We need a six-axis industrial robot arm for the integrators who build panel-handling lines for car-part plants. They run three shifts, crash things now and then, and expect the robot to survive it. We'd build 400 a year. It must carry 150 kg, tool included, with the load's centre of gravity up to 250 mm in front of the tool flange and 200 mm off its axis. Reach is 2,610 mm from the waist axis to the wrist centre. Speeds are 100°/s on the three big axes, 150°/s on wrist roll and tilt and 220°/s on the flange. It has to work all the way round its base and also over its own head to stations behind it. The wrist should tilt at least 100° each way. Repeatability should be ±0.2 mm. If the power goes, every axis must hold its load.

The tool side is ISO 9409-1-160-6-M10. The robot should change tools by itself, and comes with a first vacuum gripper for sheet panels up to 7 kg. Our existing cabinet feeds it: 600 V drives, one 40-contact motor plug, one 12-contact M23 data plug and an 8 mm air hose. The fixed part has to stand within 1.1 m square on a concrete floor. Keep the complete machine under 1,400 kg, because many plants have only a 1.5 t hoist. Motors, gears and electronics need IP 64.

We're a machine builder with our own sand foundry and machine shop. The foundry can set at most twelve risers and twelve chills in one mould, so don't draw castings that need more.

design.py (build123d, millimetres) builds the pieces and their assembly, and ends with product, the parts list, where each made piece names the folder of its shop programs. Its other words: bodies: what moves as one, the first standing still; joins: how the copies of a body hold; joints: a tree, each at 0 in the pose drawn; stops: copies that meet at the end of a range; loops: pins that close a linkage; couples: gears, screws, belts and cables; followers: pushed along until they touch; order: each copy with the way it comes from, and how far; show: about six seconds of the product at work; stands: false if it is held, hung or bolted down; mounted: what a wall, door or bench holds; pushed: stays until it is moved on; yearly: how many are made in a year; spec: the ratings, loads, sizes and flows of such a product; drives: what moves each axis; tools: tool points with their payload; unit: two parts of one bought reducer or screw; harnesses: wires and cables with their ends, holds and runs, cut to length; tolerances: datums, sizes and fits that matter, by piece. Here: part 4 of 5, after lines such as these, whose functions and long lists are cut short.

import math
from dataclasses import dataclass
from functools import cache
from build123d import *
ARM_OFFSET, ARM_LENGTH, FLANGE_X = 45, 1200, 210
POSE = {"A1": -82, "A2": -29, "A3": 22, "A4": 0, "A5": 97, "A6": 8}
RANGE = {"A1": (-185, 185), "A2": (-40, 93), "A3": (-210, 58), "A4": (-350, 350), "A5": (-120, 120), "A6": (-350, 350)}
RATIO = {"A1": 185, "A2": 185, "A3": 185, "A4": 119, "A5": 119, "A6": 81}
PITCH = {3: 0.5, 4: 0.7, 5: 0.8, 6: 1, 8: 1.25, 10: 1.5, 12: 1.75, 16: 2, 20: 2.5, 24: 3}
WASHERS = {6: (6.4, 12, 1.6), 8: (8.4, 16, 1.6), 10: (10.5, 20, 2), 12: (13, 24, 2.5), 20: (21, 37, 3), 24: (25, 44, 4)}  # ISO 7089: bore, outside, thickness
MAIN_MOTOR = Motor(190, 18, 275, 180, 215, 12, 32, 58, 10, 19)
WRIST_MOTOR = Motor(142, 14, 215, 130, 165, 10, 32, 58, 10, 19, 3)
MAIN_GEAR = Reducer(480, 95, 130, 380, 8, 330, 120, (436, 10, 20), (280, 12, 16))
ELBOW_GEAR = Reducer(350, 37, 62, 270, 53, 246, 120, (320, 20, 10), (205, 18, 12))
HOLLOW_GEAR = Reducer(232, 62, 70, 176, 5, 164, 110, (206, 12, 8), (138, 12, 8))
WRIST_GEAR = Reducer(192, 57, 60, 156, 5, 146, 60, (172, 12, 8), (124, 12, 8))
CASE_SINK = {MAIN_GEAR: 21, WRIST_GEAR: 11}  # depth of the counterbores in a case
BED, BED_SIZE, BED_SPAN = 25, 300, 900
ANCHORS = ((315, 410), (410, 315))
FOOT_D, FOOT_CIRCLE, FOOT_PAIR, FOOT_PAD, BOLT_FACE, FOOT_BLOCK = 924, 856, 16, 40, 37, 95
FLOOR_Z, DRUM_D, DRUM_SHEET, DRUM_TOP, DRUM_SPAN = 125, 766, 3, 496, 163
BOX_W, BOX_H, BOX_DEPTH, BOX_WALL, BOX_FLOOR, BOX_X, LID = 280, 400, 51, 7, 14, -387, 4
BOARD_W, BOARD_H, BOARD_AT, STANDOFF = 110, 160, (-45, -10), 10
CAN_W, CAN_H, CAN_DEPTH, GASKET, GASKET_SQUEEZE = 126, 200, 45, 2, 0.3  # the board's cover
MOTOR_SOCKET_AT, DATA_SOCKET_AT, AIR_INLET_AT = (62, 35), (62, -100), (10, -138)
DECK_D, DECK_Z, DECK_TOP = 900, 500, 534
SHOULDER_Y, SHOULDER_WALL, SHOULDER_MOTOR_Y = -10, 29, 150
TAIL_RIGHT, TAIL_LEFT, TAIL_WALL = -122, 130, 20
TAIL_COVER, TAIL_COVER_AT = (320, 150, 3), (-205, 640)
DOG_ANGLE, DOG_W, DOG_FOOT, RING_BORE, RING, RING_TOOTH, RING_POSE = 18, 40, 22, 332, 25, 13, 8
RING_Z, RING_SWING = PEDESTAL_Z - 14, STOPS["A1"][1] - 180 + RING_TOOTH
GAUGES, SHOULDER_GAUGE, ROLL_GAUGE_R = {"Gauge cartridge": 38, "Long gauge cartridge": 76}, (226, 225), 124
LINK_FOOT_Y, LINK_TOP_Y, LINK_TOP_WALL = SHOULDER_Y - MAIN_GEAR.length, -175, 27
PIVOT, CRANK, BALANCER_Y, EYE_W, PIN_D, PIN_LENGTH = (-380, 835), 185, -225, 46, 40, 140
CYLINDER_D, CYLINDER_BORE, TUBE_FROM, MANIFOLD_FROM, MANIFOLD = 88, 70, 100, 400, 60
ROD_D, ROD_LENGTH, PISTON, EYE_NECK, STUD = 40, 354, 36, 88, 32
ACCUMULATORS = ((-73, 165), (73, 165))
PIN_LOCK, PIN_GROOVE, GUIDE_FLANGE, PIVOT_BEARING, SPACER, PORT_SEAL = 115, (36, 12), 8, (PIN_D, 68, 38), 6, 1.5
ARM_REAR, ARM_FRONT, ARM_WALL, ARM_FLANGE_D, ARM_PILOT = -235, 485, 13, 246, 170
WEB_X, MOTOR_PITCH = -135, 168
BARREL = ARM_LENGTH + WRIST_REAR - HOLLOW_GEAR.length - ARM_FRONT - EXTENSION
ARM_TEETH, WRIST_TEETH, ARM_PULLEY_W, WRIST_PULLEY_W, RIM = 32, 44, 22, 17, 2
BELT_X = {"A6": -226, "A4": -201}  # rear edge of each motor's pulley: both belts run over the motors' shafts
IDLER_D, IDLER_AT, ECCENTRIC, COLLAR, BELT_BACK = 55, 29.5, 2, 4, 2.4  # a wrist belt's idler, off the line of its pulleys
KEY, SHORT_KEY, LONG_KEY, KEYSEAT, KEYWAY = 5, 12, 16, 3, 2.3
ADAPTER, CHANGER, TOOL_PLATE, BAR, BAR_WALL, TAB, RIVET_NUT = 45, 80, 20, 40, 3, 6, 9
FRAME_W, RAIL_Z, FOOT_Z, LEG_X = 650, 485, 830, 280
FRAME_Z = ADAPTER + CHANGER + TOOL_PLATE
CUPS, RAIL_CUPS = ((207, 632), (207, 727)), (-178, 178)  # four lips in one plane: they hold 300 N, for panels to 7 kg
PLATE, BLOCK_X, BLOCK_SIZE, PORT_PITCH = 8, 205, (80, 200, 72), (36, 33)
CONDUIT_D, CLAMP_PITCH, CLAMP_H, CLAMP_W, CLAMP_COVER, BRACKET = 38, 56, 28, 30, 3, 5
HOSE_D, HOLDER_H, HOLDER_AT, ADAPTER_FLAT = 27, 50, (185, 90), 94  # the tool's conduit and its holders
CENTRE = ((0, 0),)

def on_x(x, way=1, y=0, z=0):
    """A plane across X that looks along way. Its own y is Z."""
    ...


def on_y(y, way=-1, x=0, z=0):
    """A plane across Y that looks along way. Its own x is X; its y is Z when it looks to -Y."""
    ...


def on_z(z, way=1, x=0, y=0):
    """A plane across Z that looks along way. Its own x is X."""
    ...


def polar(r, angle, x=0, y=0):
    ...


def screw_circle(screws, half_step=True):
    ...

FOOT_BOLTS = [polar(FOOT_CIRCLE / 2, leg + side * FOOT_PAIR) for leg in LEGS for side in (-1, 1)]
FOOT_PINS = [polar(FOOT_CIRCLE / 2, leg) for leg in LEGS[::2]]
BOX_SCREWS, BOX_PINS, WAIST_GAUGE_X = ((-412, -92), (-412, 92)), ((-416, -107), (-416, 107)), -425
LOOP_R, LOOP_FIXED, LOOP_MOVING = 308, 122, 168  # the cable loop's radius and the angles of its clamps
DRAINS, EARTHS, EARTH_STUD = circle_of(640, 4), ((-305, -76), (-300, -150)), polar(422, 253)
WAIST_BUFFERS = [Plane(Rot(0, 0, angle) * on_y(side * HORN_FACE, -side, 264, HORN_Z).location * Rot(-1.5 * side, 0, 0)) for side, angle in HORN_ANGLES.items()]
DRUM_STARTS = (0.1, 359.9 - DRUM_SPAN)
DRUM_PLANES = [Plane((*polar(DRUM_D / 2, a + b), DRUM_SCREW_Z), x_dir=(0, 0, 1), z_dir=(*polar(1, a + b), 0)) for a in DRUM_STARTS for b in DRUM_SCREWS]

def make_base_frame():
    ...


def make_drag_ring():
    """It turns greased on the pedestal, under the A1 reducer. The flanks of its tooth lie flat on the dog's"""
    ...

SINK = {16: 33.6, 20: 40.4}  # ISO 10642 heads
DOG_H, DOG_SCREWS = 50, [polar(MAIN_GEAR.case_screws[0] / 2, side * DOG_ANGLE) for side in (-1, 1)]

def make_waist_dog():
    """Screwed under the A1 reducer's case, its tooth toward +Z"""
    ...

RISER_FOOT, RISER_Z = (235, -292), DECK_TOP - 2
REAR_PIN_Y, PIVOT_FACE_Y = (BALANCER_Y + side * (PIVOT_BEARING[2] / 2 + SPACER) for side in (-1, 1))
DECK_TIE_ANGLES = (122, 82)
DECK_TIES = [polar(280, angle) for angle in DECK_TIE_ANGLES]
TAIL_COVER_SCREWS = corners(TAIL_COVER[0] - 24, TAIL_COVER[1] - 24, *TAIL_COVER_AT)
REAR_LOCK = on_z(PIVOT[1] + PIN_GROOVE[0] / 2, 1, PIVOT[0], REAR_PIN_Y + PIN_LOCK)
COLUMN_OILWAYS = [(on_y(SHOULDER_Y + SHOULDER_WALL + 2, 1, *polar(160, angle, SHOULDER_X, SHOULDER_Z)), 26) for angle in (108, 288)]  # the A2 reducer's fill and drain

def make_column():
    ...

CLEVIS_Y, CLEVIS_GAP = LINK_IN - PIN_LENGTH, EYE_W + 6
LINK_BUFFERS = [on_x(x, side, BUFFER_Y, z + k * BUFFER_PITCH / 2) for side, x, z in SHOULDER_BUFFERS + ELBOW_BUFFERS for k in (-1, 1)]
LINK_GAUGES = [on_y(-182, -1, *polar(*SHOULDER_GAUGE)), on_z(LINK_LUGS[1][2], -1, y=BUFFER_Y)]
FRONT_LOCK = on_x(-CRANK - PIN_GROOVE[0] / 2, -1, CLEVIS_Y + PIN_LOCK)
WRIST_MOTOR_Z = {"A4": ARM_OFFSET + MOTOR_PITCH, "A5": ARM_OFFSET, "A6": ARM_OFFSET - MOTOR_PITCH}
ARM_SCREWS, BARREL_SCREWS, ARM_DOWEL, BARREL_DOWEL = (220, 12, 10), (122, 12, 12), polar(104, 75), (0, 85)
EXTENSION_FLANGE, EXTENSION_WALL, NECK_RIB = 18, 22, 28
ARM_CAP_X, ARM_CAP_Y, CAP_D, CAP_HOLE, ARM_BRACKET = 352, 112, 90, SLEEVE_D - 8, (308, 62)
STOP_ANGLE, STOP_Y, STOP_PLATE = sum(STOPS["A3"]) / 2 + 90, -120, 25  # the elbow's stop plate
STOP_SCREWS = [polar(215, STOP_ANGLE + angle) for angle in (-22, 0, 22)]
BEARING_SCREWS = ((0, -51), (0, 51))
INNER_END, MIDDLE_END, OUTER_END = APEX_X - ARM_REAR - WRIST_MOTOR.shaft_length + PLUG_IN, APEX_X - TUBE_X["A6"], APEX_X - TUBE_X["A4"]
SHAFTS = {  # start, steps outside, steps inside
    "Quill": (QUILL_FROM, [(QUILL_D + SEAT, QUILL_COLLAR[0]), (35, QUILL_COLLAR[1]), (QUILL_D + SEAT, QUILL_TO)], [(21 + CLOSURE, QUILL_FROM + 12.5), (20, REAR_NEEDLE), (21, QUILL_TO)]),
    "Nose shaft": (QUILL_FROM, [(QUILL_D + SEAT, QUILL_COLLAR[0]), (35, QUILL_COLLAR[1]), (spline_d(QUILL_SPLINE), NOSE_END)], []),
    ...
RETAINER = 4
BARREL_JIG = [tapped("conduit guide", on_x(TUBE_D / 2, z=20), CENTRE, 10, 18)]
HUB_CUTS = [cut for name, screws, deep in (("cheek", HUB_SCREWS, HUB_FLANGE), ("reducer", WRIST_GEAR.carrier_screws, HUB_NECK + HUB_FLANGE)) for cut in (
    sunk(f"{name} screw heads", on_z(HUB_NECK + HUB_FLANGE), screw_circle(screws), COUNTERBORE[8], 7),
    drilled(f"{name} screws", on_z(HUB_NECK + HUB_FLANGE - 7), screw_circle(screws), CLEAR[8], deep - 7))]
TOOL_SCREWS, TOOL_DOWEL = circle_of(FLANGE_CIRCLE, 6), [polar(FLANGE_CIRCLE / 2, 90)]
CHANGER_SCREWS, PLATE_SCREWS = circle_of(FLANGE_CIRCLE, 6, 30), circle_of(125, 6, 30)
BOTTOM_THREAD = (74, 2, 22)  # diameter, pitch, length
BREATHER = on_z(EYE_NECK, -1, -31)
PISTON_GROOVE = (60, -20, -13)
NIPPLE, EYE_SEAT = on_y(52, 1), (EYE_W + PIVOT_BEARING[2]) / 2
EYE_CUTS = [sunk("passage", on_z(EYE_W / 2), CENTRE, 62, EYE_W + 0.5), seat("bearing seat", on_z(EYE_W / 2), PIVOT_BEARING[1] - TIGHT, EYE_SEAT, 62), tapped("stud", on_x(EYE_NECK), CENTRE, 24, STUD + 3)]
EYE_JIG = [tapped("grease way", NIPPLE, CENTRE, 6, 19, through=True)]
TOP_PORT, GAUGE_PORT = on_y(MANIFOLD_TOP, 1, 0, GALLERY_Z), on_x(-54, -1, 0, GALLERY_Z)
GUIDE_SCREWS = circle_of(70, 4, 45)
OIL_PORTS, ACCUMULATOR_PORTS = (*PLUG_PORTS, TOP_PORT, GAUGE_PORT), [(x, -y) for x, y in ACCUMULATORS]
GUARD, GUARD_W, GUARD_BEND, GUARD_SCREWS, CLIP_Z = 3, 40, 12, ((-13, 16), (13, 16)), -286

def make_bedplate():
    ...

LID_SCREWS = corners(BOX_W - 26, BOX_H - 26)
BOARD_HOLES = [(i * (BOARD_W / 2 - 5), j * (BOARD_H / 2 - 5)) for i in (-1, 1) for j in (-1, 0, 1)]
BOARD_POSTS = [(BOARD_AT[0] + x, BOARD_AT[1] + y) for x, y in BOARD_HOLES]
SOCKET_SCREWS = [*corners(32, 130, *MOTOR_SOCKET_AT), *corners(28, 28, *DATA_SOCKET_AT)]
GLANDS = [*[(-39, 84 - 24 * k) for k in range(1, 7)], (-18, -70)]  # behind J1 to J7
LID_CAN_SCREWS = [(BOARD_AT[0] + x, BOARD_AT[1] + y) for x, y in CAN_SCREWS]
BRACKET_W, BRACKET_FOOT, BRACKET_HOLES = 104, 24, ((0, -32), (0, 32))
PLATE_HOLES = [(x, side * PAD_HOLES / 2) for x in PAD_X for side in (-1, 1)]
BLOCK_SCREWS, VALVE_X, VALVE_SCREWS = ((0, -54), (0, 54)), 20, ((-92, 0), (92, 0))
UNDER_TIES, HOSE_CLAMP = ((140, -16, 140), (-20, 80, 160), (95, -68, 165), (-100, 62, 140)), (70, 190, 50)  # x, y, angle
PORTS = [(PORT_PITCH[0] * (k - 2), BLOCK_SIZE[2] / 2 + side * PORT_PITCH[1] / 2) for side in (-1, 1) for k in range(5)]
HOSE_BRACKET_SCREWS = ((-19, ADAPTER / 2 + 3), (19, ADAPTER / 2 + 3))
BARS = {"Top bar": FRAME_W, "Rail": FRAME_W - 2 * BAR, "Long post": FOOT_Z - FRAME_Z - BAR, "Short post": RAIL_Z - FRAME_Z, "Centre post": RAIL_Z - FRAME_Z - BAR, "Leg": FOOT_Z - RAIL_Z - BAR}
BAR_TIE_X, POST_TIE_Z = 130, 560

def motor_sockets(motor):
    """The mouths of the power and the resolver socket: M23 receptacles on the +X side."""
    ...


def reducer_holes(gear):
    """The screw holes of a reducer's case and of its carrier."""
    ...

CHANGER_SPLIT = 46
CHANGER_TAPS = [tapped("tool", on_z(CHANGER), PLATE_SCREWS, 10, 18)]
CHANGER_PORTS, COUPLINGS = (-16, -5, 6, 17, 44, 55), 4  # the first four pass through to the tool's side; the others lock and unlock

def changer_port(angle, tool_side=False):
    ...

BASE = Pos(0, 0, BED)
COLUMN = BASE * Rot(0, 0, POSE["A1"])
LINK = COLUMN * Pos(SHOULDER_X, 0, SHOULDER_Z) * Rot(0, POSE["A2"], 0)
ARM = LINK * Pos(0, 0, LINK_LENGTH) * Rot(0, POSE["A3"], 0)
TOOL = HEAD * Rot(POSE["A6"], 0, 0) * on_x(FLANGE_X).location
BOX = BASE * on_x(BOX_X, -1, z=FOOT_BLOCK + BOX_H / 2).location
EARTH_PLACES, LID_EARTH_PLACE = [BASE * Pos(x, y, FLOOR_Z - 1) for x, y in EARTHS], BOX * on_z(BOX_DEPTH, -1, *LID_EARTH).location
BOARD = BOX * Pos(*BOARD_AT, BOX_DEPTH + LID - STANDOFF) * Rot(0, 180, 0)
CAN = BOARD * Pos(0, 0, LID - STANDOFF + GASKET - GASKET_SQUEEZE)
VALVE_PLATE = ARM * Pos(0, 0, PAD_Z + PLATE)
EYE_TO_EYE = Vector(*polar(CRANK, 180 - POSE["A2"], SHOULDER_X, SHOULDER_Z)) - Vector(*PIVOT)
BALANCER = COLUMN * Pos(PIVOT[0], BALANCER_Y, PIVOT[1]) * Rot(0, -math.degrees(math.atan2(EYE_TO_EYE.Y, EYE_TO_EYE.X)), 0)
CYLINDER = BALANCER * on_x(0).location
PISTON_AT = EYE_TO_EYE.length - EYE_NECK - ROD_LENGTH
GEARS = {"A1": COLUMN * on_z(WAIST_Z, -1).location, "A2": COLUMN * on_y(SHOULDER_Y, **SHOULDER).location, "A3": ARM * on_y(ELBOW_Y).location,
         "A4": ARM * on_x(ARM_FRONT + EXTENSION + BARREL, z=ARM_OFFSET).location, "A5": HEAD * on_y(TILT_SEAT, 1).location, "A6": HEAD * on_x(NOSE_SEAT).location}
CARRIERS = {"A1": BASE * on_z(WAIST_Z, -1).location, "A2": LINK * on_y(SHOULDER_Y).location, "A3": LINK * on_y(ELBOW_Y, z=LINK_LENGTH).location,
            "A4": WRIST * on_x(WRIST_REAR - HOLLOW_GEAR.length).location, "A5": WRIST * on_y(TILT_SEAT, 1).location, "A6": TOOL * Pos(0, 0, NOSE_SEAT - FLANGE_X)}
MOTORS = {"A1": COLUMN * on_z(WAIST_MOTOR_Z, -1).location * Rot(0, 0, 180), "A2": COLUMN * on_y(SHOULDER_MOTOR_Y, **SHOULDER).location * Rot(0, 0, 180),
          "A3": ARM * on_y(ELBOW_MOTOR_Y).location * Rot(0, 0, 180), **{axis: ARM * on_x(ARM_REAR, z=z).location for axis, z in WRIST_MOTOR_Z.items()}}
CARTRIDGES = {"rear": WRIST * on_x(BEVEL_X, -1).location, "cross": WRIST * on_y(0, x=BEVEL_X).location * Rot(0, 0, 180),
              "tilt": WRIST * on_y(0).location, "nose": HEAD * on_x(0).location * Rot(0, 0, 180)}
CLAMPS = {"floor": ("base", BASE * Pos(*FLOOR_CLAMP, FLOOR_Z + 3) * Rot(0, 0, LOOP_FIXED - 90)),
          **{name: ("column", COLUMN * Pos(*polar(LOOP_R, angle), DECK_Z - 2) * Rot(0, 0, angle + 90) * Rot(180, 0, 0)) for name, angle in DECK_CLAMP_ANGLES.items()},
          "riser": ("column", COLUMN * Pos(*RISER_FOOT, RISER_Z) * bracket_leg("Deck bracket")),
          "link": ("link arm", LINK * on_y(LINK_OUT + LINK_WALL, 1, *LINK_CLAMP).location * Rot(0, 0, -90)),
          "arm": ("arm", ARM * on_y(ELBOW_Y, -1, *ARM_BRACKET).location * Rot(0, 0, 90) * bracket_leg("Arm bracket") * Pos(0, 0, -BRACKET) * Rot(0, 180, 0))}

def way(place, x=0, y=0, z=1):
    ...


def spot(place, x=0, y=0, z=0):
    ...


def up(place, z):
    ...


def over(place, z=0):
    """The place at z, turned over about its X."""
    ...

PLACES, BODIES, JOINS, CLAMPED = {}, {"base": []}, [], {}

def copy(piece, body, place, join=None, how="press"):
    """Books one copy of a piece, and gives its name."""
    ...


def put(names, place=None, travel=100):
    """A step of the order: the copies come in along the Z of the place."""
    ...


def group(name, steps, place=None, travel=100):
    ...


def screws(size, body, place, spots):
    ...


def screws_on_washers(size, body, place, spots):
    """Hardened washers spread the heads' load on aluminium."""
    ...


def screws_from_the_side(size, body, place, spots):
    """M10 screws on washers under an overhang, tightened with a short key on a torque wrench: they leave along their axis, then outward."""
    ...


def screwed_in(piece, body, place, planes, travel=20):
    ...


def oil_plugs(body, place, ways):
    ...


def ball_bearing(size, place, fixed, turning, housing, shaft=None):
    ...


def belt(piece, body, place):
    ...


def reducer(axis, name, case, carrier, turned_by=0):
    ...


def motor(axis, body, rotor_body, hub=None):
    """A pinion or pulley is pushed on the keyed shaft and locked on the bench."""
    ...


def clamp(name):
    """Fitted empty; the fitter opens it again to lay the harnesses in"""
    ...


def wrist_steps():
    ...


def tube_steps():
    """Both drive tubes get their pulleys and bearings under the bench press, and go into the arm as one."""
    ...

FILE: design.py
def arm_steps():
    housing, front = copy("Arm housing", "arm", ARM), ARM * on_x(ARM_FRONT, z=ARM_OFFSET).location
    web, cap = ARM * on_x(WEB_X, -1, z=ARM_OFFSET).location, ARM * on_y(ARM_CAP_Y, 1, ARM_CAP_X, ARM_OFFSET).location
    steps = [put(housing), *group("drive tubes", tube_steps(), web, MIDDLE_END), screws("M6x16 with thread lock", "arm", up(web, RETAINER), BEARING_SCREWS),
             put(copy("Dowel 10x20", "arm", front * Pos(*ARM_DOWEL, -10), housing), front, 30), *group("wrist", wrist_steps(), front, 400),
             *screws_from_the_side("M10x40", "arm", up(front, EXTENSION_FLANGE), screw_circle(ARM_SCREWS, False))]
    # Each belt is hung on its tube pulley through the A5 motor's opening. The motor's pulley enters the slack loop 12 mm inboard of its place;
    # the motor is levered outward in its slots until the belt, plucked through that opening, has its tension, and is then screwed fast.
    for axis, angle in (("A4", 90), ("A6", -90)):
        steps += [belt("Arm belt", "arm", ARM * on_x(BELT_X[axis] + RIM + 1, z=ARM_OFFSET).location * Rot(0, 0, angle)), *motor(axis, "arm", f"{axis} rotor", f"{axis} motor pulley")]
    steps += [put(copy("Inner shaft", "A5 rotor", CARTRIDGES["rear"]), web, INNER_END), *motor("A5", "arm", "A5 rotor"), put(copy("End cap", "arm", cap, housing), cap, 40),
              put(copy("Seal 28x47", "arm", up(GEARS["A3"], -ELBOW_GEAR.spigot_length - 10), housing), GEARS["A3"], 90),
              put(reducer("A3", "Elbow", "arm", "link arm"), GEARS["A3"]), screws("M10x55", "arm", up(GEARS["A3"], ELBOW_GEAR.case), screw_circle(ELBOW_GEAR.case_screws))]
    stop = ARM * on_y(STOP_Y).location
    steps += [put(copy("Elbow stop", "arm", stop), stop, 60), screws("M16x60 countersunk", "arm", up(stop, STOP_PLATE), STOP_SCREWS)]
    return steps + motor("A3", "arm", "A3 input", "Long pinion")


def column_steps():
    column = copy("Column", "column", COLUMN)
    return [put(column), *[put(copy("Seal 28x47", "column", up(GEARS[axis], -17), column), GEARS[axis], 160) for axis in ("A1", "A2")], *clamp("deck"), *clamp("slot"),
            *oil_plugs("column", COLUMN, COLUMN_OILWAYS), *screwed_in("Gauge cartridge", "column", COLUMN, [on_z(DECK_TOP, x=WAIST_GAUGE_X)], 45)]


def pivot_eye(body, pin_body, place, side, travel):
    """The bearing's inner ring stands on the pin, between two spacers."""
    eye, half = copy("Pivot eye", body, place), PIVOT_BEARING[2] / 2
    return group(f"{body} eye", [put(eye), put(ball_bearing("5008", up(place, -half), body, pin_body, eye), place, 60), *screwed_in("Grease nipple", body, place, [NIPPLE]),
                                 *[put(copy("Pivot spacer", pin_body, face), face, 20) for face in (up(place, half), over(place, -half))]], side, travel)


def balancer_steps():
    manifold, piston_rod = up(CYLINDER, MANIFOLD_FROM), up(CYLINDER, PISTON_AT)
    head, tube = copy("Manifold", "cylinder", manifold), copy("Cylinder tube", "cylinder", CYLINDER, "Manifold-1", "weld")  # MAG fillet all round
    steps = [put(head), put(tube, over(CYLINDER), 30), put(copy("Rod seal", "cylinder", up(manifold, MANIFOLD - 24)), CYLINDER, 40),
             put(copy("Rod guide", "cylinder", up(manifold, MANIFOLD)), CYLINDER, 40), screws("M6x16 with thread lock", "cylinder", up(manifold, MANIFOLD + GUIDE_FLANGE), GUIDE_SCREWS),
             put(copy("Rod wiper", "cylinder", up(manifold, MANIFOLD + GUIDE_FLANGE - 4), "Rod guide-1"), CYLINDER, 20),
             *group("piston", [put(copy("Piston rod", "piston rod", piston_rod)), put(copy("O-ring 20x2.5", "piston rod", up(piston_rod, -3)), over(CYLINDER), 40),
                               put(copy("Piston", "piston rod", piston_rod), over(CYLINDER), 50),
                               put(copy("Piston seal", "piston rod", up(piston_rod, PISTON_GROOVE[1] + 0.3)), over(CYLINDER), 40)], over(CYLINDER), 560),
             put(copy("Cylinder bottom", "cylinder", CYLINDER), over(CYLINDER), 40), *screwed_in("Breather", "cylinder", CYLINDER, [BREATHER])]
    JOINS.extend([*pair, "glue"] for pair in (("Piston-1", "Piston rod-1"), ("Pivot eye-1", "Piston rod-1"), ("Pivot eye-2", "Cylinder bottom-1"), ("Cylinder bottom-1", tube)))
    ports = [*[("Accumulator", on_z(0, -1, x, y)) for x, y in ACCUMULATORS], *zip(("Fill valve", "Screw plug", "Screw plug", "Pressure gauge"), OIL_PORTS)]
    for piece, plane in ports:
        port = manifold * plane.location
        steps += [put(copy(f"Bonded seal M{22 if piece == 'Accumulator' else 16}", "cylinder", up(port, -PORT_SEAL)), port, 10), put(copy(piece, "cylinder", port), port, 30)]
    return steps + guard_steps() + pivot_eye("cylinder", "column", BALANCER * Rot(90, 0, 0), over(CYLINDER), 50)


def guard_steps():
    manifold = up(CYLINDER, MANIFOLD_FROM)
    return [put(copy("Accumulator guard", "cylinder", manifold), manifold * on_y(0, 1).location, 220), screws("M6x12", "cylinder", up(manifold * TOP_PORT.location, GUARD), GUARD_SCREWS),
            put(copy("Guard clip", "cylinder", up(manifold, CLIP_Z), "Cylinder tube-1", "clamp"), over(CYLINDER), 90)]


def lid_steps():
    face, lid = up(BOX, BOX_DEPTH + LID), copy("Box lid", "base", up(BOX, BOX_DEPTH))
    return [put(lid), put([copy("Standoff", "base", over(face * Pos(x, y)), lid) for x, y in BOARD_POSTS], BOX, 20),
            put([copy("Motor socket", "base", face * Pos(*MOTOR_SOCKET_AT)), copy("Data socket", "base", face * Pos(*DATA_SOCKET_AT))], BOX, 30), screws("M4x10", "base", up(face, 5), SOCKET_SCREWS),
            put(copy("Air bulkhead", "base", face * Pos(*AIR_INLET_AT)), BOX, 30), put(copy("Bulkhead nut", "base", over(face * Pos(*AIR_INLET_AT), -LID)), BOARD, 30),
            *screws_on_washers("M6x10", "base", LID_EARTH_PLACE, CENTRE), put(copy("Cover gasket", "base", up(BOARD, LID - STANDOFF)), BOARD, 30),
            put(copy("Resolver board", "base", BOARD), BOARD, 30), screws("M3x6", "base", up(BOARD, 1.6), BOARD_HOLES)]


def gripper_steps():
    """A frame of square tube, MAG welded in a jig."""
    post, top, steps = (FRAME_W - BAR) / 2, FRAME_Z + BAR, [put(copy("Tool plate", "flange", up(TOOL, ADAPTER + CHANGER)))]
    for piece, place, onto, side in (
            ("Top bar", Pos(-FRAME_W / 2, 0, FRAME_Z + BAR / 2) * Rot(0, 90, 0), "Tool plate-1", TOOL), ("Long post", Pos(-post, 0, top), "Top bar-1", TOOL),
            ("Short post", Pos(post, 0, top), "Top bar-1", TOOL), ("Centre post", Pos(0, 0, top), "Top bar-1", TOOL),
            ("Rail", Pos(BAR / 2 - post, 0, RAIL_Z + BAR / 2) * Rot(0, 90, 0), "Long post-1", TOOL * Rot(90, 0, 0)), ("Leg", Pos(LEG_X, 0, RAIL_Z + BAR), "Rail-1", TOOL),
            ("Gripper shoe", Pos(20 - post, 0, FOOT_Z), "Long post-1", TOOL), ("Gripper shoe", Pos(LEG_X, 0, FOOT_Z), "Leg-1", TOOL),
            ("Cup plate", on_y(BAR / 2).location, "Leg-1", TOOL * Rot(-90, 0, 0))):
        steps.append(put(copy(piece, "flange", TOOL * place, onto, "weld"), side, 60))
    JOINS.extend(["Rail-1", other, "weld"] for other in ("Short post-1", "Centre post-1"))
    ties = TOOL * on_y(-BAR / 2, -1, BAR_TIE_X, FRAME_Z + BAR / 2).location * Rot(0, 0, 100), TOOL * on_y(BAR / 2, 1, -post, POST_TIE_Z).location * Rot(0, 0, -90)
    steps += [put(copy("Rivet nut", "flange", place, f"{bar}-1", "crimp"), place, 20) for place, bar in zip((*ties, *CUP_PLACES[2:]), ("Top bar", "Long post", "Rail", "Rail"))]
    steps += [put(copy("Tie mount", "flange", place), place, 20) for place in ties]
    return steps + [put([copy("Suction cup", "flange", place) for place in CUP_PLACES], CUP_PLACES[0], 30)]


def waist_steps():
    """Built on a stand, so that the column's screws are driven from below, through the holes in the base's floor."""
    dog = up(GEARS["A1"], MAIN_GEAR.case) * Rot(0, 0, -DOG_ANGLE)
    steps = [put(copy("Base frame", "base", BASE)), *clamp("floor"), *[step for place in EARTH_PLACES for step in screws_on_washers("M8x16", "base", place, CENTRE)],
             *screwed_in("Buffer", "base", BASE, WAIST_BUFFERS), put(copy("Drag ring", "drag ring", up(BASE, RING_Z + 0.05) * Rot(0, 0, 180 + DOG_ANGLE + RING_POSE)), BASE)]
    return steps + [put(reducer("A1", "Main", "column", "base"), BASE), screws("M16x130", "base", over(CARRIERS["A1"], 25), screw_circle(MAIN_GEAR.carrier_screws)),
                    *group("column", column_steps(), BASE, 200), screws("M20x110", "column", up(GEARS["A1"], MAIN_GEAR.case - CASE_SINK[MAIN_GEAR]), screw_circle(MAIN_GEAR.case_screws)),
                    {"put": [copy("Waist dog", "column", dog)], "path": [way(dog, z=0.5), way(dog, 100, 0, 0)]}, screws("M20x50 countersunk", "column", up(dog, DOG_FOOT), DOG_SCREWS), *motor("A1", "column", "A1 input", "Short pinion")]


def robot_steps():
    beds = [Rot(0, 0, a) for a in range(0, 360, 90)]
    steps = [put([copy("Bedplate", "base", bed) for bed in beds]),
             *[put([copy(piece, "base", bed * Pos(x, y, z)) for bed in beds for x, y in ANCHORS], BASE) for piece, z in (("Anchor stud", 0), ("Anchor washer", BED), ("Nut M16", BED + 6))],
             put([copy("Dowel 20x50", "base", Pos(x, y, 2), f"Bedplate-{2 * k + 1}") for k, (x, y) in enumerate(FOOT_PINS)], BASE),
             *group("waist", waist_steps(), BASE),
             *[{"put": [copy(piece, "base", BASE * Pos(x, y, BOLT_FACE + z))], "path": [way(BASE, z=80), way(BASE, x, y, 0)]} for x, y in FOOT_BOLTS for piece, z in (("Washer M24", 0), ("Foot bolt", WASHERS[24][2]))]]
    link = [put(copy("Link arm", "link arm", LINK)), *screwed_in("Buffer", "link arm", LINK, LINK_BUFFERS), *screwed_in("Long gauge cartridge", "link arm", LINK, LINK_GAUGES, 85),
            put(reducer("A2", "Main", "column", "link arm"), over(GEARS["A2"])),
            screws("M16x140", "link arm", over(CARRIERS["A2"], 25), screw_circle(MAIN_GEAR.carrier_screws)), *clamp("link")]
    steps += [*group("link arm", link, GEARS["A2"], 500), *screws_on_washers("M20x60", "column", over(GEARS["A2"], -SHOULDER_WALL), screw_circle(MAIN_GEAR.case_screws, False)),
              *motor("A2", "column", "A2 input", "Long pinion")]
    steps += [*group("arm", arm_steps(), over(GEARS["A3"]), 200), *screws_on_washers("M12x50", "link arm", up(CARRIERS["A3"], ELBOW_GEAR.length + LINK_TOP_WALL), screw_circle(ELBOW_GEAR.carrier_screws))]
    bench, step = pivot_eye("piston rod", "link arm", BALANCER * Pos(EYE_TO_EYE.length, 0, 0) * Rot(90, 0, 180), None, 0)
    steps += [bench, {**step, "path": [way(LINK, -110, 0, -10), way(GEARS["A2"], z=400)]}, {"group": "counterbalance", "steps": balancer_steps()},
              {"put": ["@counterbalance"], "path": [way(CYLINDER, z=-STUD - 1), way(GEARS["A2"], z=400)]},
              put([copy("Pivot pin", "column", COLUMN * on_y(REAR_PIN_Y, -1, *PIVOT).location),
                   copy("Pivot pin", "link arm", LINK * on_y(CLEVIS_Y, x=-CRANK).location)], GEARS["A2"], 260)]
    steps += [{"put": [copy("Set screw M10x25 with thread lock", body, up(tip, 25))], "path": [way(tip, z=110), way(GEARS["A2"], z=400)]}
              for body, tip in (("column", COLUMN * REAR_LOCK.location), ("link arm", LINK * FRONT_LOCK.location))]
    for piece, body, place, name in (("Deck bracket", "column", COLUMN * Pos(*RISER_FOOT, RISER_Z), "riser"), ("Arm bracket", "arm", GEARS["A3"] * Pos(*ARM_BRACKET) * Rot(0, 0, 90), "arm")):
        steps += [put(copy(piece, body, place), place, 60), screws("M8x20 with thread lock", body, up(place, BRACKET), BRACKET_HOLES), *clamp(name)]
    port_block, tail = VALVE_PLATE * Pos(BLOCK_X, 0), COLUMN * on_y(TAIL_RIGHT).location
    guide, flat = up(GEARS["A4"], -BARREL) * BARREL_JIG[0].plane.location * Rot(0, 0, 90), TOOL * on_y(-ADAPTER_FLAT).location
    bench = [put(copy("Port block", "arm", port_block))]
    for face in (port_block * on_x(side * BLOCK_SIZE[0] / 2, side).location for side in (1, -1)):
        bench.append(put([copy("Push-in fitting", "arm", face * Pos(x, y)) for x, y in PORTS], face, 20))
    steps += [put(copy("Valve plate", "arm", up(VALVE_PLATE, -PLATE)), ARM), screws("M12x25 with thread lock", "arm", VALVE_PLATE, PLATE_HOLES), *group("port block", bench, ARM),
              screws("M8x80", "arm", up(port_block, BLOCK_SIZE[2]), BLOCK_SCREWS)]
    steps += [put(copy("Valve island", "arm", VALVE_PLATE * Pos(VALVE_X, 0)), ARM), screws("M8x20 with thread lock", "arm", VALVE_PLATE * Pos(VALVE_X, 0, 12), VALVE_SCREWS),
              put([copy("Tie mount", "column", COLUMN * Pos(*at, DECK_TOP + 5) * Rot(0, 0, angle + 90)) for at, angle in zip(DECK_TIES, DECK_TIE_ANGLES)], BASE, 20),
              put([copy("Tie mount", "arm", over(VALVE_PLATE * Pos(x, y) * Rot(0, 0, angle), -PLATE)) for x, y, angle in UNDER_TIES], over(ARM), 20),
              put(copy("Conduit clamp", "arm", VALVE_PLATE * Pos(*HOSE_CLAMP[:2]) * Rot(0, 0, HOSE_CLAMP[2])), ARM, 20), put(copy("Conduit guide", "arm", guide), guide, 20),
              put(copy("Tail cover", "column", tail), tail, 40), screws("M6x12", "column", up(tail, TAIL_COVER[2]), TAIL_COVER_SCREWS)]
    steps += [put([copy("Dowel 6x12", "base", BASE * Pos(x, y, FOOT_BLOCK - 8), "Base frame-1") for x, y in BOX_PINS], BASE, 20),
              {"put": [copy("Connector box", "base", BOX)], "path": [way(BASE, z=4.5), way(BOX, z=150)]}, screws("M8x25", "base", up(BASE, FOOT_BLOCK + BOX_FLOOR), BOX_SCREWS),
              *group("box lid", lid_steps(), BOX, 100),
              {"group": "board cover", "steps": [put(copy("Board cover", "base", CAN)), put([copy("Cable gland", "base", CAN * Pos(x, y, CAN_DEPTH)) for x, y in GLANDS], CAN, 20)]},
              {"put": ["@board cover"], "path": [way(CAN, z=68), way(BASE, 0, 500, 0)]}, screws("M6x16 with thread lock", "base", up(BOX, BOX_DEPTH + LID), LID_CAN_SCREWS)]
    for k, half in enumerate((BASE * Rot(0, 0, start) for start in DRUM_STARTS), 1):
        side = half * Rot(0, 0, DRUM_SPAN / 2) * on_x(0).location
        steps += group(f"drum half {k}", [put(copy("Drum half", "base", half)), put(copy("Drum band", "base", half, f"Drum half-{k}", "weld"), side, 400)], side, 500)
    steps += [screws("M6x12", "base", BASE * plane.offset(DRUM_SHEET).location, CENTRE) for plane in DRUM_PLANES]
    stud = BASE * Pos(*EARTH_STUD, FOOT_BLOCK)  # for the cell's 16 mm2 bonding strap
    steps += [screws("M6x12", "base", up(BOX, BOX_DEPTH + LID), LID_SCREWS), put(copy("Washer M8", "base", stud), BASE), *screws_on_washers("M8x16", "base", up(stud, WASHERS[8][2]), CENTRE)]
    return steps + [put(copy("Dowel 10x20", "flange", TOOL * Pos(*TOOL_DOWEL[0], -10), "Tool flange-1"), TOOL, 30), put(copy("Tool adapter", "flange", TOOL), TOOL, 40),
                    screws("M10x40", "flange", up(TOOL, ADAPTER - 17), TOOL_SCREWS), put([copy(f"Tool changer {half}", "flange", up(TOOL, ADAPTER)) for half in ("master", "tool side")], TOOL, 40),
                    screws("M10x40", "flange", up(TOOL, ADAPTER + CHANGER_SPLIT - 23), CHANGER_SCREWS), *group("gripper", gripper_steps(), TOOL, 40), screws("M10x35", "flange", up(TOOL, FRAME_Z), PLATE_SCREWS),
                    *group("hose bracket", [put(copy("Hose bracket", "flange", flat)), put(copy("Conduit clamp", "flange", over(flat * Pos(*HOLDER_AT)) * Rot(0, 0, -90)), over(flat), 20)], flat, 100),
                    screws("M8x20 with thread lock", "flange", up(flat, PLATE), HOSE_BRACKET_SCREWS)]


CUP_PLACES = [TOOL * plane.location * Rot(0, 0, 180) for plane in (*[on_y(BAR / 2, 1, x, z) for x, z in CUPS], *[on_y(BAR / 2, 1, x, RAIL_Z + BAR / 2) for x in RAIL_CUPS])]
ORDER = robot_steps()


# ---------------------------------------------------------------- wiring

LINK_NETS = ("+24V", "GND", "RS485_A", "RS485_B")
VALVE_NETS = ("VALVE_24V", "VALVE_0V", "CAN_H", "CAN_L")
COLOURS = ("white", "brown", "green", "yellow", "grey", "pink", "blue", "red")
CONDUIT = "conduit 29"
ISLAND = VALVE_PLATE * Pos(VALVE_X, 0)


def resolver_nets(axis):
    return "EXC+", "EXC-", f"SIN{axis}", "MID", f"COS{axis}", "MID", f"TEMP{axis}", "GND"


def led(place, *points):
    return [spot(place, *point) for point in points]


def wire_end(on, by, place, **words):
    return {"on": on, "by": by, "at": spot(place), "out": way(place), "row": way(place, 0, 1, 0), **words}


def ring_end(screw, place, *out):
    return {"on": screw, "by": f"ring {screw[6:8]}", "at": spot(place, z=WASHERS[8][2]), "out": way(BASE, *out), "row": way(place)}


def grip(piece, k, at, along):
    place = PLACES[piece][k - 1]
    return {"by": f"{piece}-{k}", "at": spot(place, z=at), "along": way(place, *along)}


def motor_ends(which, by):
    """The power (0) or resolver (1) socket of each motor."""
    units = zip(RANGE, ["Main"] * 3 + ["Wrist"] * 3, (1, 2, 3, 1, 3, 2), [MAIN_MOTOR] * 3 + [WRIST_MOTOR] * 3)
    return {axis: wire_end(f"{name} motor stator-{k}", by, MOTORS[axis] * motor_sockets(size)[which].location, keyed="coding key and marker for each axis") for axis, name, k, size in units}


def clamp_holds(side):
    return {name: {"by": CLAMPED[name], "at": spot(place, 0, (-side if name in ("riser", "arm") else side) * CLAMP_PITCH / 2, CLAMP_H), "along": way(place, 1, 0, 0)} for name, (_, place) in CLAMPS.items()}


def tie(k, d, aside=0):
    place = PLACES["Tie mount"][k - 1]
    return {"tie": f"Tie mount-{k}", "at": spot(place, 0, aside, 12.5 + d / 2), "along": way(place, 1, 0, 0)}


def waist_loop(length, r, inset=0):
    """Clockwise over the cable floor, up in a U, and back under the deck; inset nests it in another loop."""
    low, high, top = FLOOR_Z + 3 + CLAMP_H + inset, DECK_Z - 2 - CLAMP_H - inset, LOOP_MOVING + POSE["A1"]
    half = (high - low) / 2
    turn = (LOOP_FIXED + top - math.degrees((length - math.pi * half) / r)) / 2
    line = [(LOOP_FIXED + (turn - LOOP_FIXED) * k / 6, low) for k in range(1, 7)]
    line += [(turn - math.degrees(x / r), low + half + z) for x, z in (polar(half, a) for a in (-45, 0, 45))] + [(turn + (top - turn) * k / 5, high) for k in range(5)]
    return [length, *led(BASE, *[(*polar(r, a), z) for a, z in line])]


def shoulder_loop(side, length):
    """From the deck's riser into the link arm's lower mouth."""
    return {"via": ["riser", length, *led(COLUMN, (360, -325 - 22 * side, 770)), *led(LINK, (-28 * side, -345, 100)), "link"], "cover": CONDUIT}


def elbow_loop(side, length):
    """From the arm's clamp round the end of the elbow axis into the link arm's upper mouth."""
    bow = (275 + 28 * side, -310, 155 + 10 * side), (150 - 5 * side, -440, 150 + 30 * side), (60 - 25 * side, -480, 30 + 10 * side), (55 - 25 * side, -400, -110)
    return {"via": ["arm", length, *led(ARM, *bow), *led(LINK, (-28 * side, -355, 700)), "link"], "cover": CONDUIT}


# Supply rails, all from the cabinet, whose two-channel stop circuit cuts the drives and drops the brakes:
#   600 V link through six servo amplifiers: motor socket, one screened cable to each motor (A1 to A3 14 A, A4 to A6 6 A, three times that for seconds)
#   24 V 5 A from the brake outputs: two cores in each motor's cable (1 A and 0.6 A)
#   24 V 0.5 A for the resolver board, with its RS-485 line: data socket to J7; J1 to J6 reach each motor's resolver and thermistor
#   24 V 1 A and CAN for the valve island: data socket, through the data conduit, with the 6 bar air hose
# PE comes in on the motor socket's leading earth contact and goes to a screw of its own; the motor cables' screens are clamped all round in the metal plug hoods at both ends.
HARNESSES = [
    {"name": "Motors", "after": "@box lid",
     "ends": {"socket": wire_end("Motor socket-1", "heavy-duty 40", over(BOX * Pos(*MOTOR_SOCKET_AT), BOX_DEPTH + LID - 12), amps=25), **motor_ends(0, "M23 6"),
              "earth": ring_end("Screw M8x16-1", EARTH_PLACES[0], 0, 1, 0)},
     "holds": {**clamp_holds(-1), "tail": tie(1, 11, 5), "barrel": tie(2, 11, 5), "front": tie(3, 24), "rear": tie(4, 24)},
     "runs": [{"via": ["socket", 490, *led(BASE, (-312, -35, 305), (-315, 60, 230), (-275, 175, 168)), "floor"], "cover": "ties"},
              ["socket", 290, *led(BASE, (-330, -50, 280), (-305, 0, 170)), "earth"],
              {"via": ["floor", *waist_loop(1600, 270, 25), "deck"], "cover": "sleeve"},
              {"via": ["deck", 338, *led(COLUMN, (-260, -103, 470)), "slot", 507, *led(COLUMN, (-80, -266, 474), (20, -272, 512), (120, -268, 562), (210, -264, 572)), "riser"], "cover": CONDUIT},
              shoulder_loop(-1, 735), elbow_loop(-1, 1050),
              ["deck", 430, *led(COLUMN, (-282, -10, 490), (-285, -45, 570), (-275, -20, 700)), "A1"],
              ["deck", 555, *led(COLUMN, (-275, -10, 495), (-270, -45, 580), (-250, 20, 650), (-215, 120, 615)), "tail", 200, "barrel", 425, *led(COLUMN, (135, 290, 640), (145, 300, 790)), "A2"],
              {"via": ["arm", 335, *led(ARM, (270, -165, 145), (250, -125, 195), (200, -72, 278)), "front", 195, "rear"], "cover": "braid"},
              ["rear", 560, *led(ARM, (-190, 190, 240), (-265, 255, 90)), "A3"],
              *[["rear", length, *led(ARM, (-170, 170, 295), (-310, 240, z + 70)), axis] for (axis, z), length in zip(WRIST_MOTOR_Z.items(), (485, 570, 725))]],
     "wires": [["PE", "socket.PE", "earth.1", "10 mm2 green-yellow"]],
     "cables": [{"kind": f"4x{mm2}+2x0.5 screened robot cable 600 V", "d": d, "from": "socket", "to": axis,
                 "cores": [[f"{net}{k + 1}" if net != "PE" else net, str(6 * k + pin), str(pin), colour, load] for pin, (net, colour, load) in enumerate((
                     ("U", "black", amps), ("V", "brown", amps), ("PE", "green-yellow", 0), ("BRAKE_24V_", "red 0.5 mm2", brake), ("BRAKE_0V_", "white 0.5 mm2", brake), ("W", "grey", amps)), 1)]}
                for k, (axis, (mm2, d, amps, brake)) in enumerate(zip(RANGE, [(4, 12.5, 14, 1)] * 3 + [(1.5, 9.5, 6, 0.6)] * 3))]},
    {"name": "Lid bond", "after": "@box lid", "ends": {"lid": ring_end("Screw M6x10-1", LID_EARTH_PLACE, 0, 1, 0), "base": ring_end("Screw M8x16-2", EARTH_PLACES[1], -0.8, 0.6, 0)},
     "runs": [["lid", 215, *led(BASE, (-410, -35, 148), (-365, -70, 148)), "base"]], "wires": [["PE", "lid.1", "base.1", "6 mm2 green-yellow"]]},
    {"name": "Data and air", "after": "@box lid",
     "ends": {"socket": wire_end("Data socket-1", "M23 12", over(BOX * Pos(*DATA_SOCKET_AT), BOX_DEPTH + LID - 10)), **motor_ends(1, "M23 12"),
              **{f"J{k}": {"board": "Resolver board-1", "ref": f"J{k}", "keyed": "marker for each axis", "fitted_in_place": True} for k in range(1, 8)},
              "air in": wire_end("Air bulkhead-1", "fitting", over(BOX * Pos(*AIR_INLET_AT), BOX_DEPTH + LID - 22)),
              "bus": wire_end("Valve island-1", "M12 5", ISLAND * on_x(-80, -1, -28, 25).location), "air": wire_end("Valve island-1", "fitting", ISLAND * on_x(-80, -1, 28, 28).location)},
     "holds": {**clamp_holds(1), "tail": tie(1, 7, -5), "barrel": tie(2, 7, -5), "front": tie(5, 22), "rear": tie(6, 17),
               **{f"gland {k}": {**grip("Cable gland", k, 10, (0, 0, 1)), "after": "@board cover"} for k in range(1, 8)}},
     "runs": [*[[f"J{k}", 40, f"gland {k}"] for k in range(1, 8)], ["socket", 160, *led(BASE, (-322, -18, 205)), "gland 7"],
              ["socket", 445, *led(BASE, (-320, -20, 175), (-310, 100, 156), (-255, 215, 156)), "floor"],
              ["air in", 435, *led(BASE, (-350, 0, 156), (-325, 100, 156), (-260, 215, 156)), "floor"],
              *[[f"gland {k}", 470 - 14 * k, *led(BASE, (-325, 50, 364 - 24 * k), (-310, 150, 250 - 12 * k), (-250, 228, 162)), "floor"] for k in range(1, 7)],
              {"via": ["floor", *waist_loop(1660, 315), "deck"], "cover": "sleeve"},
              {"via": ["deck", 406, *led(COLUMN, (-313, -123, 470)), "slot", 545, *led(COLUMN, (-80, -324, 474), (20, -328, 512), (120, -324, 562), (210, -320, 572)), "riser"], "cover": CONDUIT},
              shoulder_loop(1, 735), elbow_loop(1, 1070),
              ["deck", 510, *led(COLUMN, (-335, 0, 490), (-330, -35, 570), (-260, 25, 720), (-215, 10, 800)), "A1"],
              ["deck", 550, *led(COLUMN, (-330, 0, 495), (-320, -30, 570), (-280, 30, 635), (-230, 120, 610)), "tail", 210, "barrel", 430, *led(COLUMN, (125, 310, 640), (160, 375, 800)), "A2"],
              {"via": ["arm", 400, *led(ARM, (324, -160, 150), (290, -128, 230), (200, -100, 292)), "front", 245, "rear"], "cover": "braid"},
              ["rear", 515, *led(ARM, (-160, 130, 260), (-235, 320, 90)), "A3"],
              *[["rear", length, *led(ARM, (-200, 135, 300), (-370, 215, z + 60)), axis] for (axis, z), length in zip(WRIST_MOTOR_Z.items(), (445, 525, 670))],
              ["front", 420, *led(ARM, (-10, -90, 295), (-110, -125, 320), (-170, -75, 352)), "bus"],
              ["front", 555, *led(ARM, (-20, -75, 290), (-140, -120, 320), (-190, -40, 370), (-140, 25, 360)), "air"]],
     "cables": [*[{"kind": "4x2x0.25 screened robot cable", "d": 6.8, "from": f"J{k}", "to": f"A{k}",
                   "cores": [[net, str(pin), str(pin), colour, 0.05] for pin, (net, colour) in enumerate(zip(resolver_nets(k), COLOURS), 1)]} for k in range(1, 7)],
                {"kind": "2x2x0.34 screened robot cable", "d": 6, "from": "socket", "to": "J7",
                 "cores": [[net, str(pin), str(pin), colour, amps] for pin, (net, colour, amps) in enumerate(zip(LINK_NETS, ("red", "black", "green", "yellow"), (0.5, 0.5, 0.05, 0.05)), 1)]},
                {"kind": "2x2x0.34 screened robot cable", "d": 6, "from": "socket", "to": "bus",
                 "cores": [[net, str(pin + 3), str(pin), colour, amps] for pin, (net, colour, amps) in enumerate(zip(VALVE_NETS, ("red", "black", "white", "blue"), (1, 1, 0.05, 0.05)), 2)]},
                {"kind": "black PU hose 8x5.5", "d": 8, "from": "air in", "to": "air"}]},

    {"name": "Tool hoses",
     "ends": {**{f"valve {k}": wire_end("Valve island-1", "fitting", ISLAND * on_y(52, 1, 20 * k - 70, 25).location) for k in range(1, 7)},
              **{f"port {k}": wire_end("Tool changer master-1", "fitting", up(TOOL, ADAPTER) * changer_port(angle).location) for k, angle in enumerate(CHANGER_PORTS, 1)}},
     "holds": {"plate": grip("Conduit clamp", 1, HOLDER_H, (1, 0, 0)), "bracket": grip("Conduit clamp", 2, HOLDER_H, (1, 0, 0))},
     "runs": [*[[f"valve {k}", length, *led(ISLAND, (12 * k - 38, 125, 35)), "plate"] for k, length in enumerate((190, 175, 165, 160, 155, 155), 1)],
              # The conduit slides through the guide on the forearm, and keeps its slack for A4 to A6 in a loop behind it.
              {"via": ["plate", 2650, *led(ARM, (150, 380, 300), (130, 450, -70), (300, 290, -190), (520, 170, 20), (705, 166, 45), (900, 200, 50), (1130, 240, -70)), "bracket"], "cover": "conduit 20"},
              *[["bracket", length, *led(TOOL, (215, -20, 135), (*polar(215, angle / 2), 80), (*polar(150, angle), 65)), f"port {k}"]
                for k, (angle, length) in enumerate(zip(CHANGER_PORTS, (265, 260, 265, 285, 310, 335)), 1)]],
     "cables": [{"kind": "blue PU hose 6x4", "d": 6, "from": f"valve {k}", "to": f"port {k}"} for k in range(1, 7)]},
    {"name": "Gripper hoses",
     "ends": {**{f"port {k}": wire_end("Tool changer tool side-1", "fitting", up(TOOL, ADAPTER) * changer_port(angle, True).location) for k, angle in enumerate(CHANGER_PORTS[:COUPLINGS], 1)},
              **{f"cup {k}": wire_end(f"Suction cup-{k}", "fitting", place * on_x(18, z=10).location) for k, place in enumerate(CUP_PLACES, 1)}},
     "holds": {"bar": tie(7, 14), "side": tie(8, 6),
               "post": {"tie": "Centre post-1", "at": spot(TOOL, 28, 0, 400), "along": way(TOOL)}, "rail": {"tie": "Rail-1", "at": spot(TOOL, -200, 0, RAIL_Z - 4), "along": way(TOOL, 1, 0, 0)}},
     "runs": [*[[f"port {k}", length, "bar"] for k, length in enumerate((87, 91, 105, 125), 1)],
              {"via": ["bar", 275, *led(TOOL, (90, -30, 270)), "post"], "cover": "ties"},
              *[["post", length, *led(TOOL, (35, 32, 490), (80, 25, z - 25)), f"cup {k}"] for k, ((_, z), length) in enumerate(zip(CUPS, (355, 450)), 1)],
              ["post", 345, *led(TOOL, (10, 34, 465), (-50, 30, 460), (-110, 10, 420)), "rail", 195, *led(TOOL, (-260, 22, 470), (-302, 35, 490)), "side", 485,
               *led(TOOL, (-340, 34, 670), (-295, 32, 725), (-262, 32, 640), (-255, 30, 540)), "cup 3"],
              ["post", 210, *led(TOOL, (50, 28, 470)), "cup 4"]],
     "cables": [{"kind": "blue PU hose 6x4", "d": 6, "from": f"port {k}", "to": f"cup {k}"} for k in range(1, COUPLINGS + 1)]},
    *[{"name": f"Spare air line {k + 1}", "runs": [["valve", 50, "port"]], "cables": [{"kind": "black PU hose 8x5.5", "d": 8, "from": "valve", "to": "port"}],
       "ends": {"valve": wire_end("Valve island-1", "fitting", ISLAND * on_x(80, 1, -y, z).location),
                "port": wire_end(f"Push-in fitting-{2 * k + 12}", "fitting", up(PLACES["Push-in fitting"][2 * k + 11], 16))}} for k, (y, z) in enumerate(PORTS[1:4:2])],
]

# ---------------------------------------------------------------- list of pieces

ORANGE, BLACK, GREY = "#e0622a paint", "#1c1e1e paint", "#77797a paint"
CAST_ALLOY, BAR_ALLOY, MILD, C45, GEAR_STEEL, SHAFT_STEEL = "aluminium A356", "aluminium 6061-T6", "mild steel S235", "steel C45", "case-hardening steel 16MnCr5", "bearing steel 100Cr6"
BEARINGS = {"6906": (30, 47, 9), "6902": (15, 28, 7), "6816": (80, 100, 10), "6010": (50, 80, 16), "6006": (30, IDLER_D, 13), "6810": (50, 65, 7)}


def thread(d, z0, z1, male=True, pitch=None, plane=Plane.XY):
    return {"male": male, "d": d, "pitch": pitch or PITCH[d], "from": spot(plane.location, z=z0), "to": spot(plane.location, z=z1)}


def threads_of(cuts):
    return [thread(cut.d, 0, -cut.depth, False, cut.pitch, Plane(cut.plane.location * Pos(x, y))) for cut in cuts if cut.kind == "tap" for x, y in cut.spots]


def made(material, finish, *names):
    return {name: {"folder": name.lower().replace(" ", "_"), "material": material, "finish": finish} for name in names}


def bought(name, material, finish, grams, *threads):
    return {"bought": name, "material": material, "finish": finish, "grams": grams, **({"threads": list(threads)} if threads else {})}


PIECES = {
    **made("ductile iron", ORANGE, "Base frame"),
    # The foundry solution-treats and ages all A356 castings to T6 before they are machined
    **made(CAST_ALLOY, ORANGE, "Column", "Link arm", "Arm housing", "Arm extension", "Wrist housing", "Wrist cover", "Wrist head"),
    **made(CAST_ALLOY, BLACK, "Connector box"),
    **made(CAST_ALLOY, "aluminium", "Board cover"),
    **made("rubber EPDM", "black rubber", "Cover gasket"),
    **made(BAR_ALLOY, ORANGE, "Wrist barrel", "Tilt hub"),
    **made(BAR_ALLOY, "aluminium", "Tool adapter", "Port block"),
    **made(GEAR_STEEL, "steel", "Long pinion", "Short pinion", "Large bevel", "Small bevel"),
    **made(SHAFT_STEEL, "steel", *SHAFTS, "Pivot pin"),
    **made(C45, "steel", "Tube coupling", "Spline sleeve", "Bearing sleeve", "Idler eccentric", "A4 motor pulley", "A6 motor pulley", "A4 tube pulley", "A6 tube pulley"),
    **made("aluminium 7075-T6", "aluminium", "A5 wrist pulley", "A6 wrist pulley"),
    **made(C45, "blackened steel", "Tool flange", "Pivot spacer"),
    **made("structural steel S355", "blackened steel", "Drag ring", "Waist dog", "Elbow stop"),
    **made("structural steel S355", BLACK, "Cylinder tube", "Cylinder bottom", "Manifold", "Pivot eye"),
    **made("hardened shaft steel", "chrome", "Piston rod"),
    **made("cast iron", "steel", "Piston"),
    **made("phosphor bronze", "bronze", "Rod guide"),
    **made("stainless steel 304", "stainless steel 304", "Sleeve shim"),
    **made(MILD, "zinc steel", "Bearing retainer"),
    **made(MILD, "#3a3b40 paint", "Bedplate"),
    **made("steel DC01", BLACK, "Drum half", "Drum band"),
    **made("steel DC01", ORANGE, "Tail cover"),
    **made(MILD, BLACK, "Deck bracket", "Arm bracket", "Hose bracket"),
    **made(MILD, GREY, "Box lid", "Accumulator guard", "Valve plate", "Tool plate", "Gripper shoe", "Cup plate", *BARS),
    **made("FR4", "green plastic", "Resolver board"),
    # Screws are of class 10.9 and torqued; on the moving links all go in with thread lock. Washers are of 300 HV. Gear rooms' flanges get anaerobic sealant
    **{name: {"bought": f"{'ISO10642' if 'countersunk' in name else 'ISO4762'} {name.split()[1]}", "finish": "blackened steel"} for name in PLACES if name.startswith("Screw M")},
    **{f"Screw M{d}x{length} countersunk": bought(f"countersunk screw ISO 10642 M{d} x {length}, class 10.9", "steel", "blackened steel", 130, thread(d, (d - SINK[d]) / 2, -length)) for d, length in ((16, 60), (20, 50))},
    **{name: {"bought": f"ISO2338 {name.split()[1]}"} for name in PLACES if name.startswith("Dowel")},
    **{name: {"bought": f"ISO4032 {name.split()[1]}"} for name in PLACES if name.startswith("Nut")},
    **{name: {"bought": f"ISO7089 {name.split()[1]}"} for name in PLACES if name.startswith("Washer")},
    **{f"Bearing {size} {part} ring": bought(f"deep-groove ball bearing {size}-2RS, {bore} x {d} x {width}", "steel", "steel", round((d * d - bore * bore) * width / 480))
       for size, (bore, d, width) in BEARINGS.items() for part in ("outer", "inner")},
    **{f"Seal {bore}x{d}": bought(f"radial shaft seal DIN 3760 {bore} x {d} x {width} FKM", "rubber FKM", "black rubber", grams) for bore, d, width, grams in ((28, 47, 7, 14), (35, 47, 7, 10), (15, 21, 3, 1), (50, 68, 8, 26), (80, 95, 8, 32))},
    **{name: {"bought": f"ORING {name.split()[1]}"} for name in PLACES if name.startswith("O-ring")},
    **{name: {"bought": f"ISO4026 {name.split()[2]}", "finish": "blackened steel"} for name in PLACES if name.startswith("Set screw")},
    "Lock nut": {"bought": "ISO4035 M8"},
    "Bulkhead nut": {"bought": "ISO4035 M16x1.5"},
    "Rivet nut": bought("flush steel rivet nut M6 for a 9 mm hole", "steel", "zinc steel", 3, thread(6, 0, -12, False)),
    "End cap": bought("gearbox end cap VK 90 x 10, NBR on a steel cup", "rubber NBR", "black rubber", 70),
    "Steady bush": bought("oiled sintered bronze bush 15 x 20 x 16", "phosphor bronze", "bronze", 14),
    "Thrust race": bought("hardened and ground bearing washer LS 1528", "steel", "steel", 9),
    "Thrust cage": bought("axial needle cage AXK 1528", "steel", "steel", 4),
    "Thrust washer": bought("hardened bearing washer AS 1528", "steel", "steel", 3),
    "Clamp collar": bought("slit clamp collar 15 x 28 x 11 with its screw", "steel", "blackened steel", 35),
    "Foot bolt": {"bought": "ISO4017 M24x65", "finish": "blackened steel"},
    "Standoff": {"bought": "STANDOFF M3x10"},
    "Anchor stud": bought("bonded anchor stud M16, as it stands out of the floor", "steel", "zinc steel", 130, thread(16, 85, 0)),
    **{f"Key 5x{length}": bought(f"parallel key DIN 6885 A 5 x 5 x {length}", "steel", "steel", length / 6) for length in (SHORT_KEY, LONG_KEY)},
    "Needle bearing 15": bought("drawn-cup needle bearing HK1512", "steel", "steel", 11),
    "Needle bearing 30": bought("drawn-cup needle bearing HK3012", "steel", "steel", 23),
    **{f"Bearing 5008 {part} ring": bought("sealed full-complement cylindrical roller bearing SL04 5008-PP, 40 x 68 x 38, with grease groove", "steel", "steel", 270) for part in ("outer", "inner")},
    "Grease nipple": bought("grease nipple DIN 71412 A M6", "steel", "zinc steel", 3, thread(6, 0, -5)),
    "Breather": bought("breather with sintered filter, M6", "brass C360", "brass", 4, thread(6, 0, -6)),
    "Rod wiper": bought("hydraulic rod wiper 40 x 48 x 4 NBR in a steel case", "rubber NBR", "black rubber", 6),
    **{f"Bonded seal M{d}": bought(f"bonded seal for M{d} x 1.5, steel ring with NBR lip, 400 bar", "steel", "zinc steel", 3) for d in (16, 22)},
    "Guard clip": bought("worm-drive hose clip 80 to 100, 14 wide", "stainless steel 304", "stainless steel 304", 45),
    "Anchor washer": bought("heavy washer DIN 7349 17 x 40 x 6", "steel", "zinc steel", 48),
    **{name: bought(f"zeroing gauge cartridge M8 x 1 with cap, reach {reach} mm", "steel", "zinc steel", 12 + reach / 4, thread(8, 0, -8, pitch=1)) for name, reach in GAUGES.items()},
    "Cable gland": bought("EMC cable gland M12 x 1.5, IP 68, for 4 to 7 mm", "brass C360", "nickel", 14, thread(12, 0, -6, pitch=1.5)),
    "Conduit clamp": bought("hinged conduit clamp on a post, M10", BAR_ALLOY, BLACK, 110, thread(10, 0, -14)),
    "Conduit guide": bought("hinged sliding guide for conduit on a post, M10", "PA6", "black plastic", 90, thread(10, 0, -14)),
    "Clamp nut plate": bought("weld plate with M8 thread for twin clamp DIN 3015-3", "steel", "blackened steel", 180, thread(8, 8, 0, False)),
    "Arm belt": bought("toothed belt HTD 592-8M-20", "rubber CR", "black rubber", 65),
    "Wrist belt": bought("toothed belt HTD 920-8M-12", "rubber CR", "black rubber", 60),
    "Buffer": bought("polyurethane stop buffer 30 x 25, 92 Shore A, on a steel disc with M8 stud", "TPU", "black rubber", 35, thread(8, 0, -12)),
    "Rod seal": bought("hydraulic rod seal 40 x 50 x 8 NBR", "rubber NBR", "black rubber", 7),
    "Piston seal": bought("hydraulic piston seal 70 x 60 x 6.4 NBR", "rubber NBR", "black rubber", 8),
    "Accumulator": bought("diaphragm accumulator 2 l, 210 bar, nitrogen at 90 bar", "steel", BLACK, 6200, thread(22, 0, -14, pitch=1.5)),
    "Pressure gauge": bought("pressure gauge 63 mm, 0 to 250 bar, M16 x 1.5", "stainless steel 304", "stainless steel 304", 210, thread(16, 0, -9, pitch=1.5)),
    "Fill valve": bought("hydraulic filling valve with burst disc, M16 x 1.5", "steel", "zinc steel", 60, thread(16, 0, -9, pitch=1.5)),
    "Screw plug": bought("screw plug DIN 908 M16 x 1.5 with sealing ring", "steel", "zinc steel", 20, thread(16, 0, -9, pitch=1.5)),
    "Oil plug": bought("taper screw plug DIN 906 M16 x 1.5, coated with thread lock", "steel", ORANGE, 12, thread(16, 0, -10, pitch=1.5)),
    "Clamp half": bought("twin clamp half DIN 3015-3, 38 mm", "PP", "black plastic", 45),
    "Floor clamp half": bought("twin clamp half DIN 3015-3, bored 32 and 23 mm", "PP", "black plastic", 55),
    "Clamp cover": bought("cover plate for twin clamp DIN 3015-3", "steel", "blackened steel", 68),
    "Tie mount": bought("cable tie mount with M6 stud", "PA6", "black plastic", 6, thread(6, 0, -8)),
    "Motor socket": bought("heavy-duty panel socket size 24B, 40 crimp contacts, 690 V 25 A", "aluminium A380", "#8d9092 paint", 420),
    "Data socket": bought("M23 panel socket, 12 contacts", "zinc", "nickel", 70),
    "Push-in fitting": bought("push-in fitting M16 x 1.5 for 8 mm hose", "brass C360", "nickel", 24, thread(16, 0, -10, pitch=1.5)),
    "Air bulkhead": bought("bulkhead push-in fitting M16 x 1.5 for 8 mm hose", "brass C360", "nickel", 36, thread(16, 0, -22, pitch=1.5)),
    "Valve island": bought("valve island, five 5/2 solenoid valves 24 V with vacuum ejectors", BAR_ALLOY, "#a9aca6 paint", 2200),
    "Suction cup": bought("bellows suction cup 40 mm with holder, M6", BAR_ALLOY, "black rubber", 35, thread(6, 0, -6)),
    "Tool changer master": bought("pneumatic tool changer for 150 kg with four air couplings, ISO 9409-1-160", BAR_ALLOY, "#6f6f68 paint", 4200),
    "Tool changer tool side": bought("pneumatic tool changer for 150 kg with four air couplings, ISO 9409-1-160", BAR_ALLOY, "#4a4a48 paint", 2100, *threads_of(CHANGER_TAPS)),
}
for _name, _text, _grams in (("Main", "AC servo motor 600 V, 26 N m, 78 N m peak, 3200 rpm, with resolver, thermistor and 24 V brake 50 N m", (15000, 6500, 2200, 300)),
                             ("Wrist", "AC servo motor 600 V, 9 N m, 27 N m peak, 3000 rpm, with resolver, thermistor and 24 V brake 12 N m", (7000, 2500, 900, 200))):
    PIECES |= {f"{_name} motor {part}": bought(_text, "steel", BLACK if part == "stator" else "steel", grams) for part, grams in zip(("stator", "rotor", "brake", "resolver"), _grams)}
for _name, _gear, _axis, _rating, _finish, _grams in (
        ("Main", MAIN_GEAR, "A1", 4900, "blackened steel", (52000, 50000, 3000)), ("Elbow", ELBOW_GEAR, "A3", 3900, ORANGE, (17000, 27000, 2500)),
        ("A4", HOLLOW_GEAR, "A4", 1000, ORANGE, (7500, 6500, 900)), ("A5", WRIST_GEAR, "A5", 900, "steel", (4200, 4800, 900)), ("A6", WRIST_GEAR, "A6", 800, ORANGE, (4200, 4800, 1100))):
    _text = f"cycloidal reducer {RATIO[_axis]}:1, {_rating} N m, sealed, with angular-contact output bearings"
    PIECES |= {f"{_name} reducer {part}": bought(_text, "steel", finish, grams, *threads_of(holes))
               for part, finish, grams, holes in zip(("case", "carrier", "input"), (_finish, _finish if _name == "A4" else "steel", "steel"), _grams, (*reducer_holes(_gear), []))}
for _name, _threads in {"Piston rod": [thread(24, -6, -STUD), thread(24, ROD_LENGTH + 6, ROD_LENGTH + STUD)], "Piston": [thread(24, -6, -PISTON, False)], "Pivot eye": threads_of(EYE_CUTS + EYE_JIG),
                        "Cylinder bottom": [thread(24, EYE_NECK - 6, EYE_NECK - STUD), thread(BOTTOM_THREAD[0], TUBE_FROM + 4, TUBE_FROM + BOTTOM_THREAD[2], True, BOTTOM_THREAD[1])],
                        "Cylinder tube": [thread(BOTTOM_THREAD[0], TUBE_FROM, TUBE_FROM + BOTTOM_THREAD[2] + 1, False, BOTTOM_THREAD[1])]}.items():
    PIECES[_name]["threads"] = _threads


def close_sizes(cuts):
    """Registers and bearing seats are H7, and the screw circles round them are drilled in the same set-up."""
    bores = [{"at": spot(cut.plane.location, x + cut.d / 2, y, -3), "size": "H7", "position": 0.15}
             for cut in cuts if cut.kind == "seat" and not cut.above for x, y in cut.spots]
    holes = [{"at": spot(cut.plane.location, x, y, -cut.depth / 2), "position": 0.2} for cut in cuts if cut.kind in ("drill", "tap") and len(cut.spots) >= 10 for x, y in cut.spots]
    return {"general": "ISO 2768-mK", "features": bores + holes}


def hinge(name, on, moves, place, axis=(0, 0, 1)):
    joint = {"name": name, "type": "hinge", "on": on, "moves": moves, "at": spot(place), "axis": way(place, *axis)}
    return {**joint, "range": [end - POSE[name] for end in RANGE[name]]} if name in RANGE else joint


def placed(piece, shape):
    return [place * shape for place in PLACES[piece]]


if __name__ == "__main__":
    assembly = Compound(children=[
        *placed("Bedplate", make_bedplate()),  # Bedplate
        *placed("Base frame", make_base_frame()),  # Base frame
        *placed("Drag ring", make_drag_ring()),  # Drag ring
        *placed("Waist dog", make_waist_dog()),  # Waist dog
        *placed("Column", make_column()),  # Column
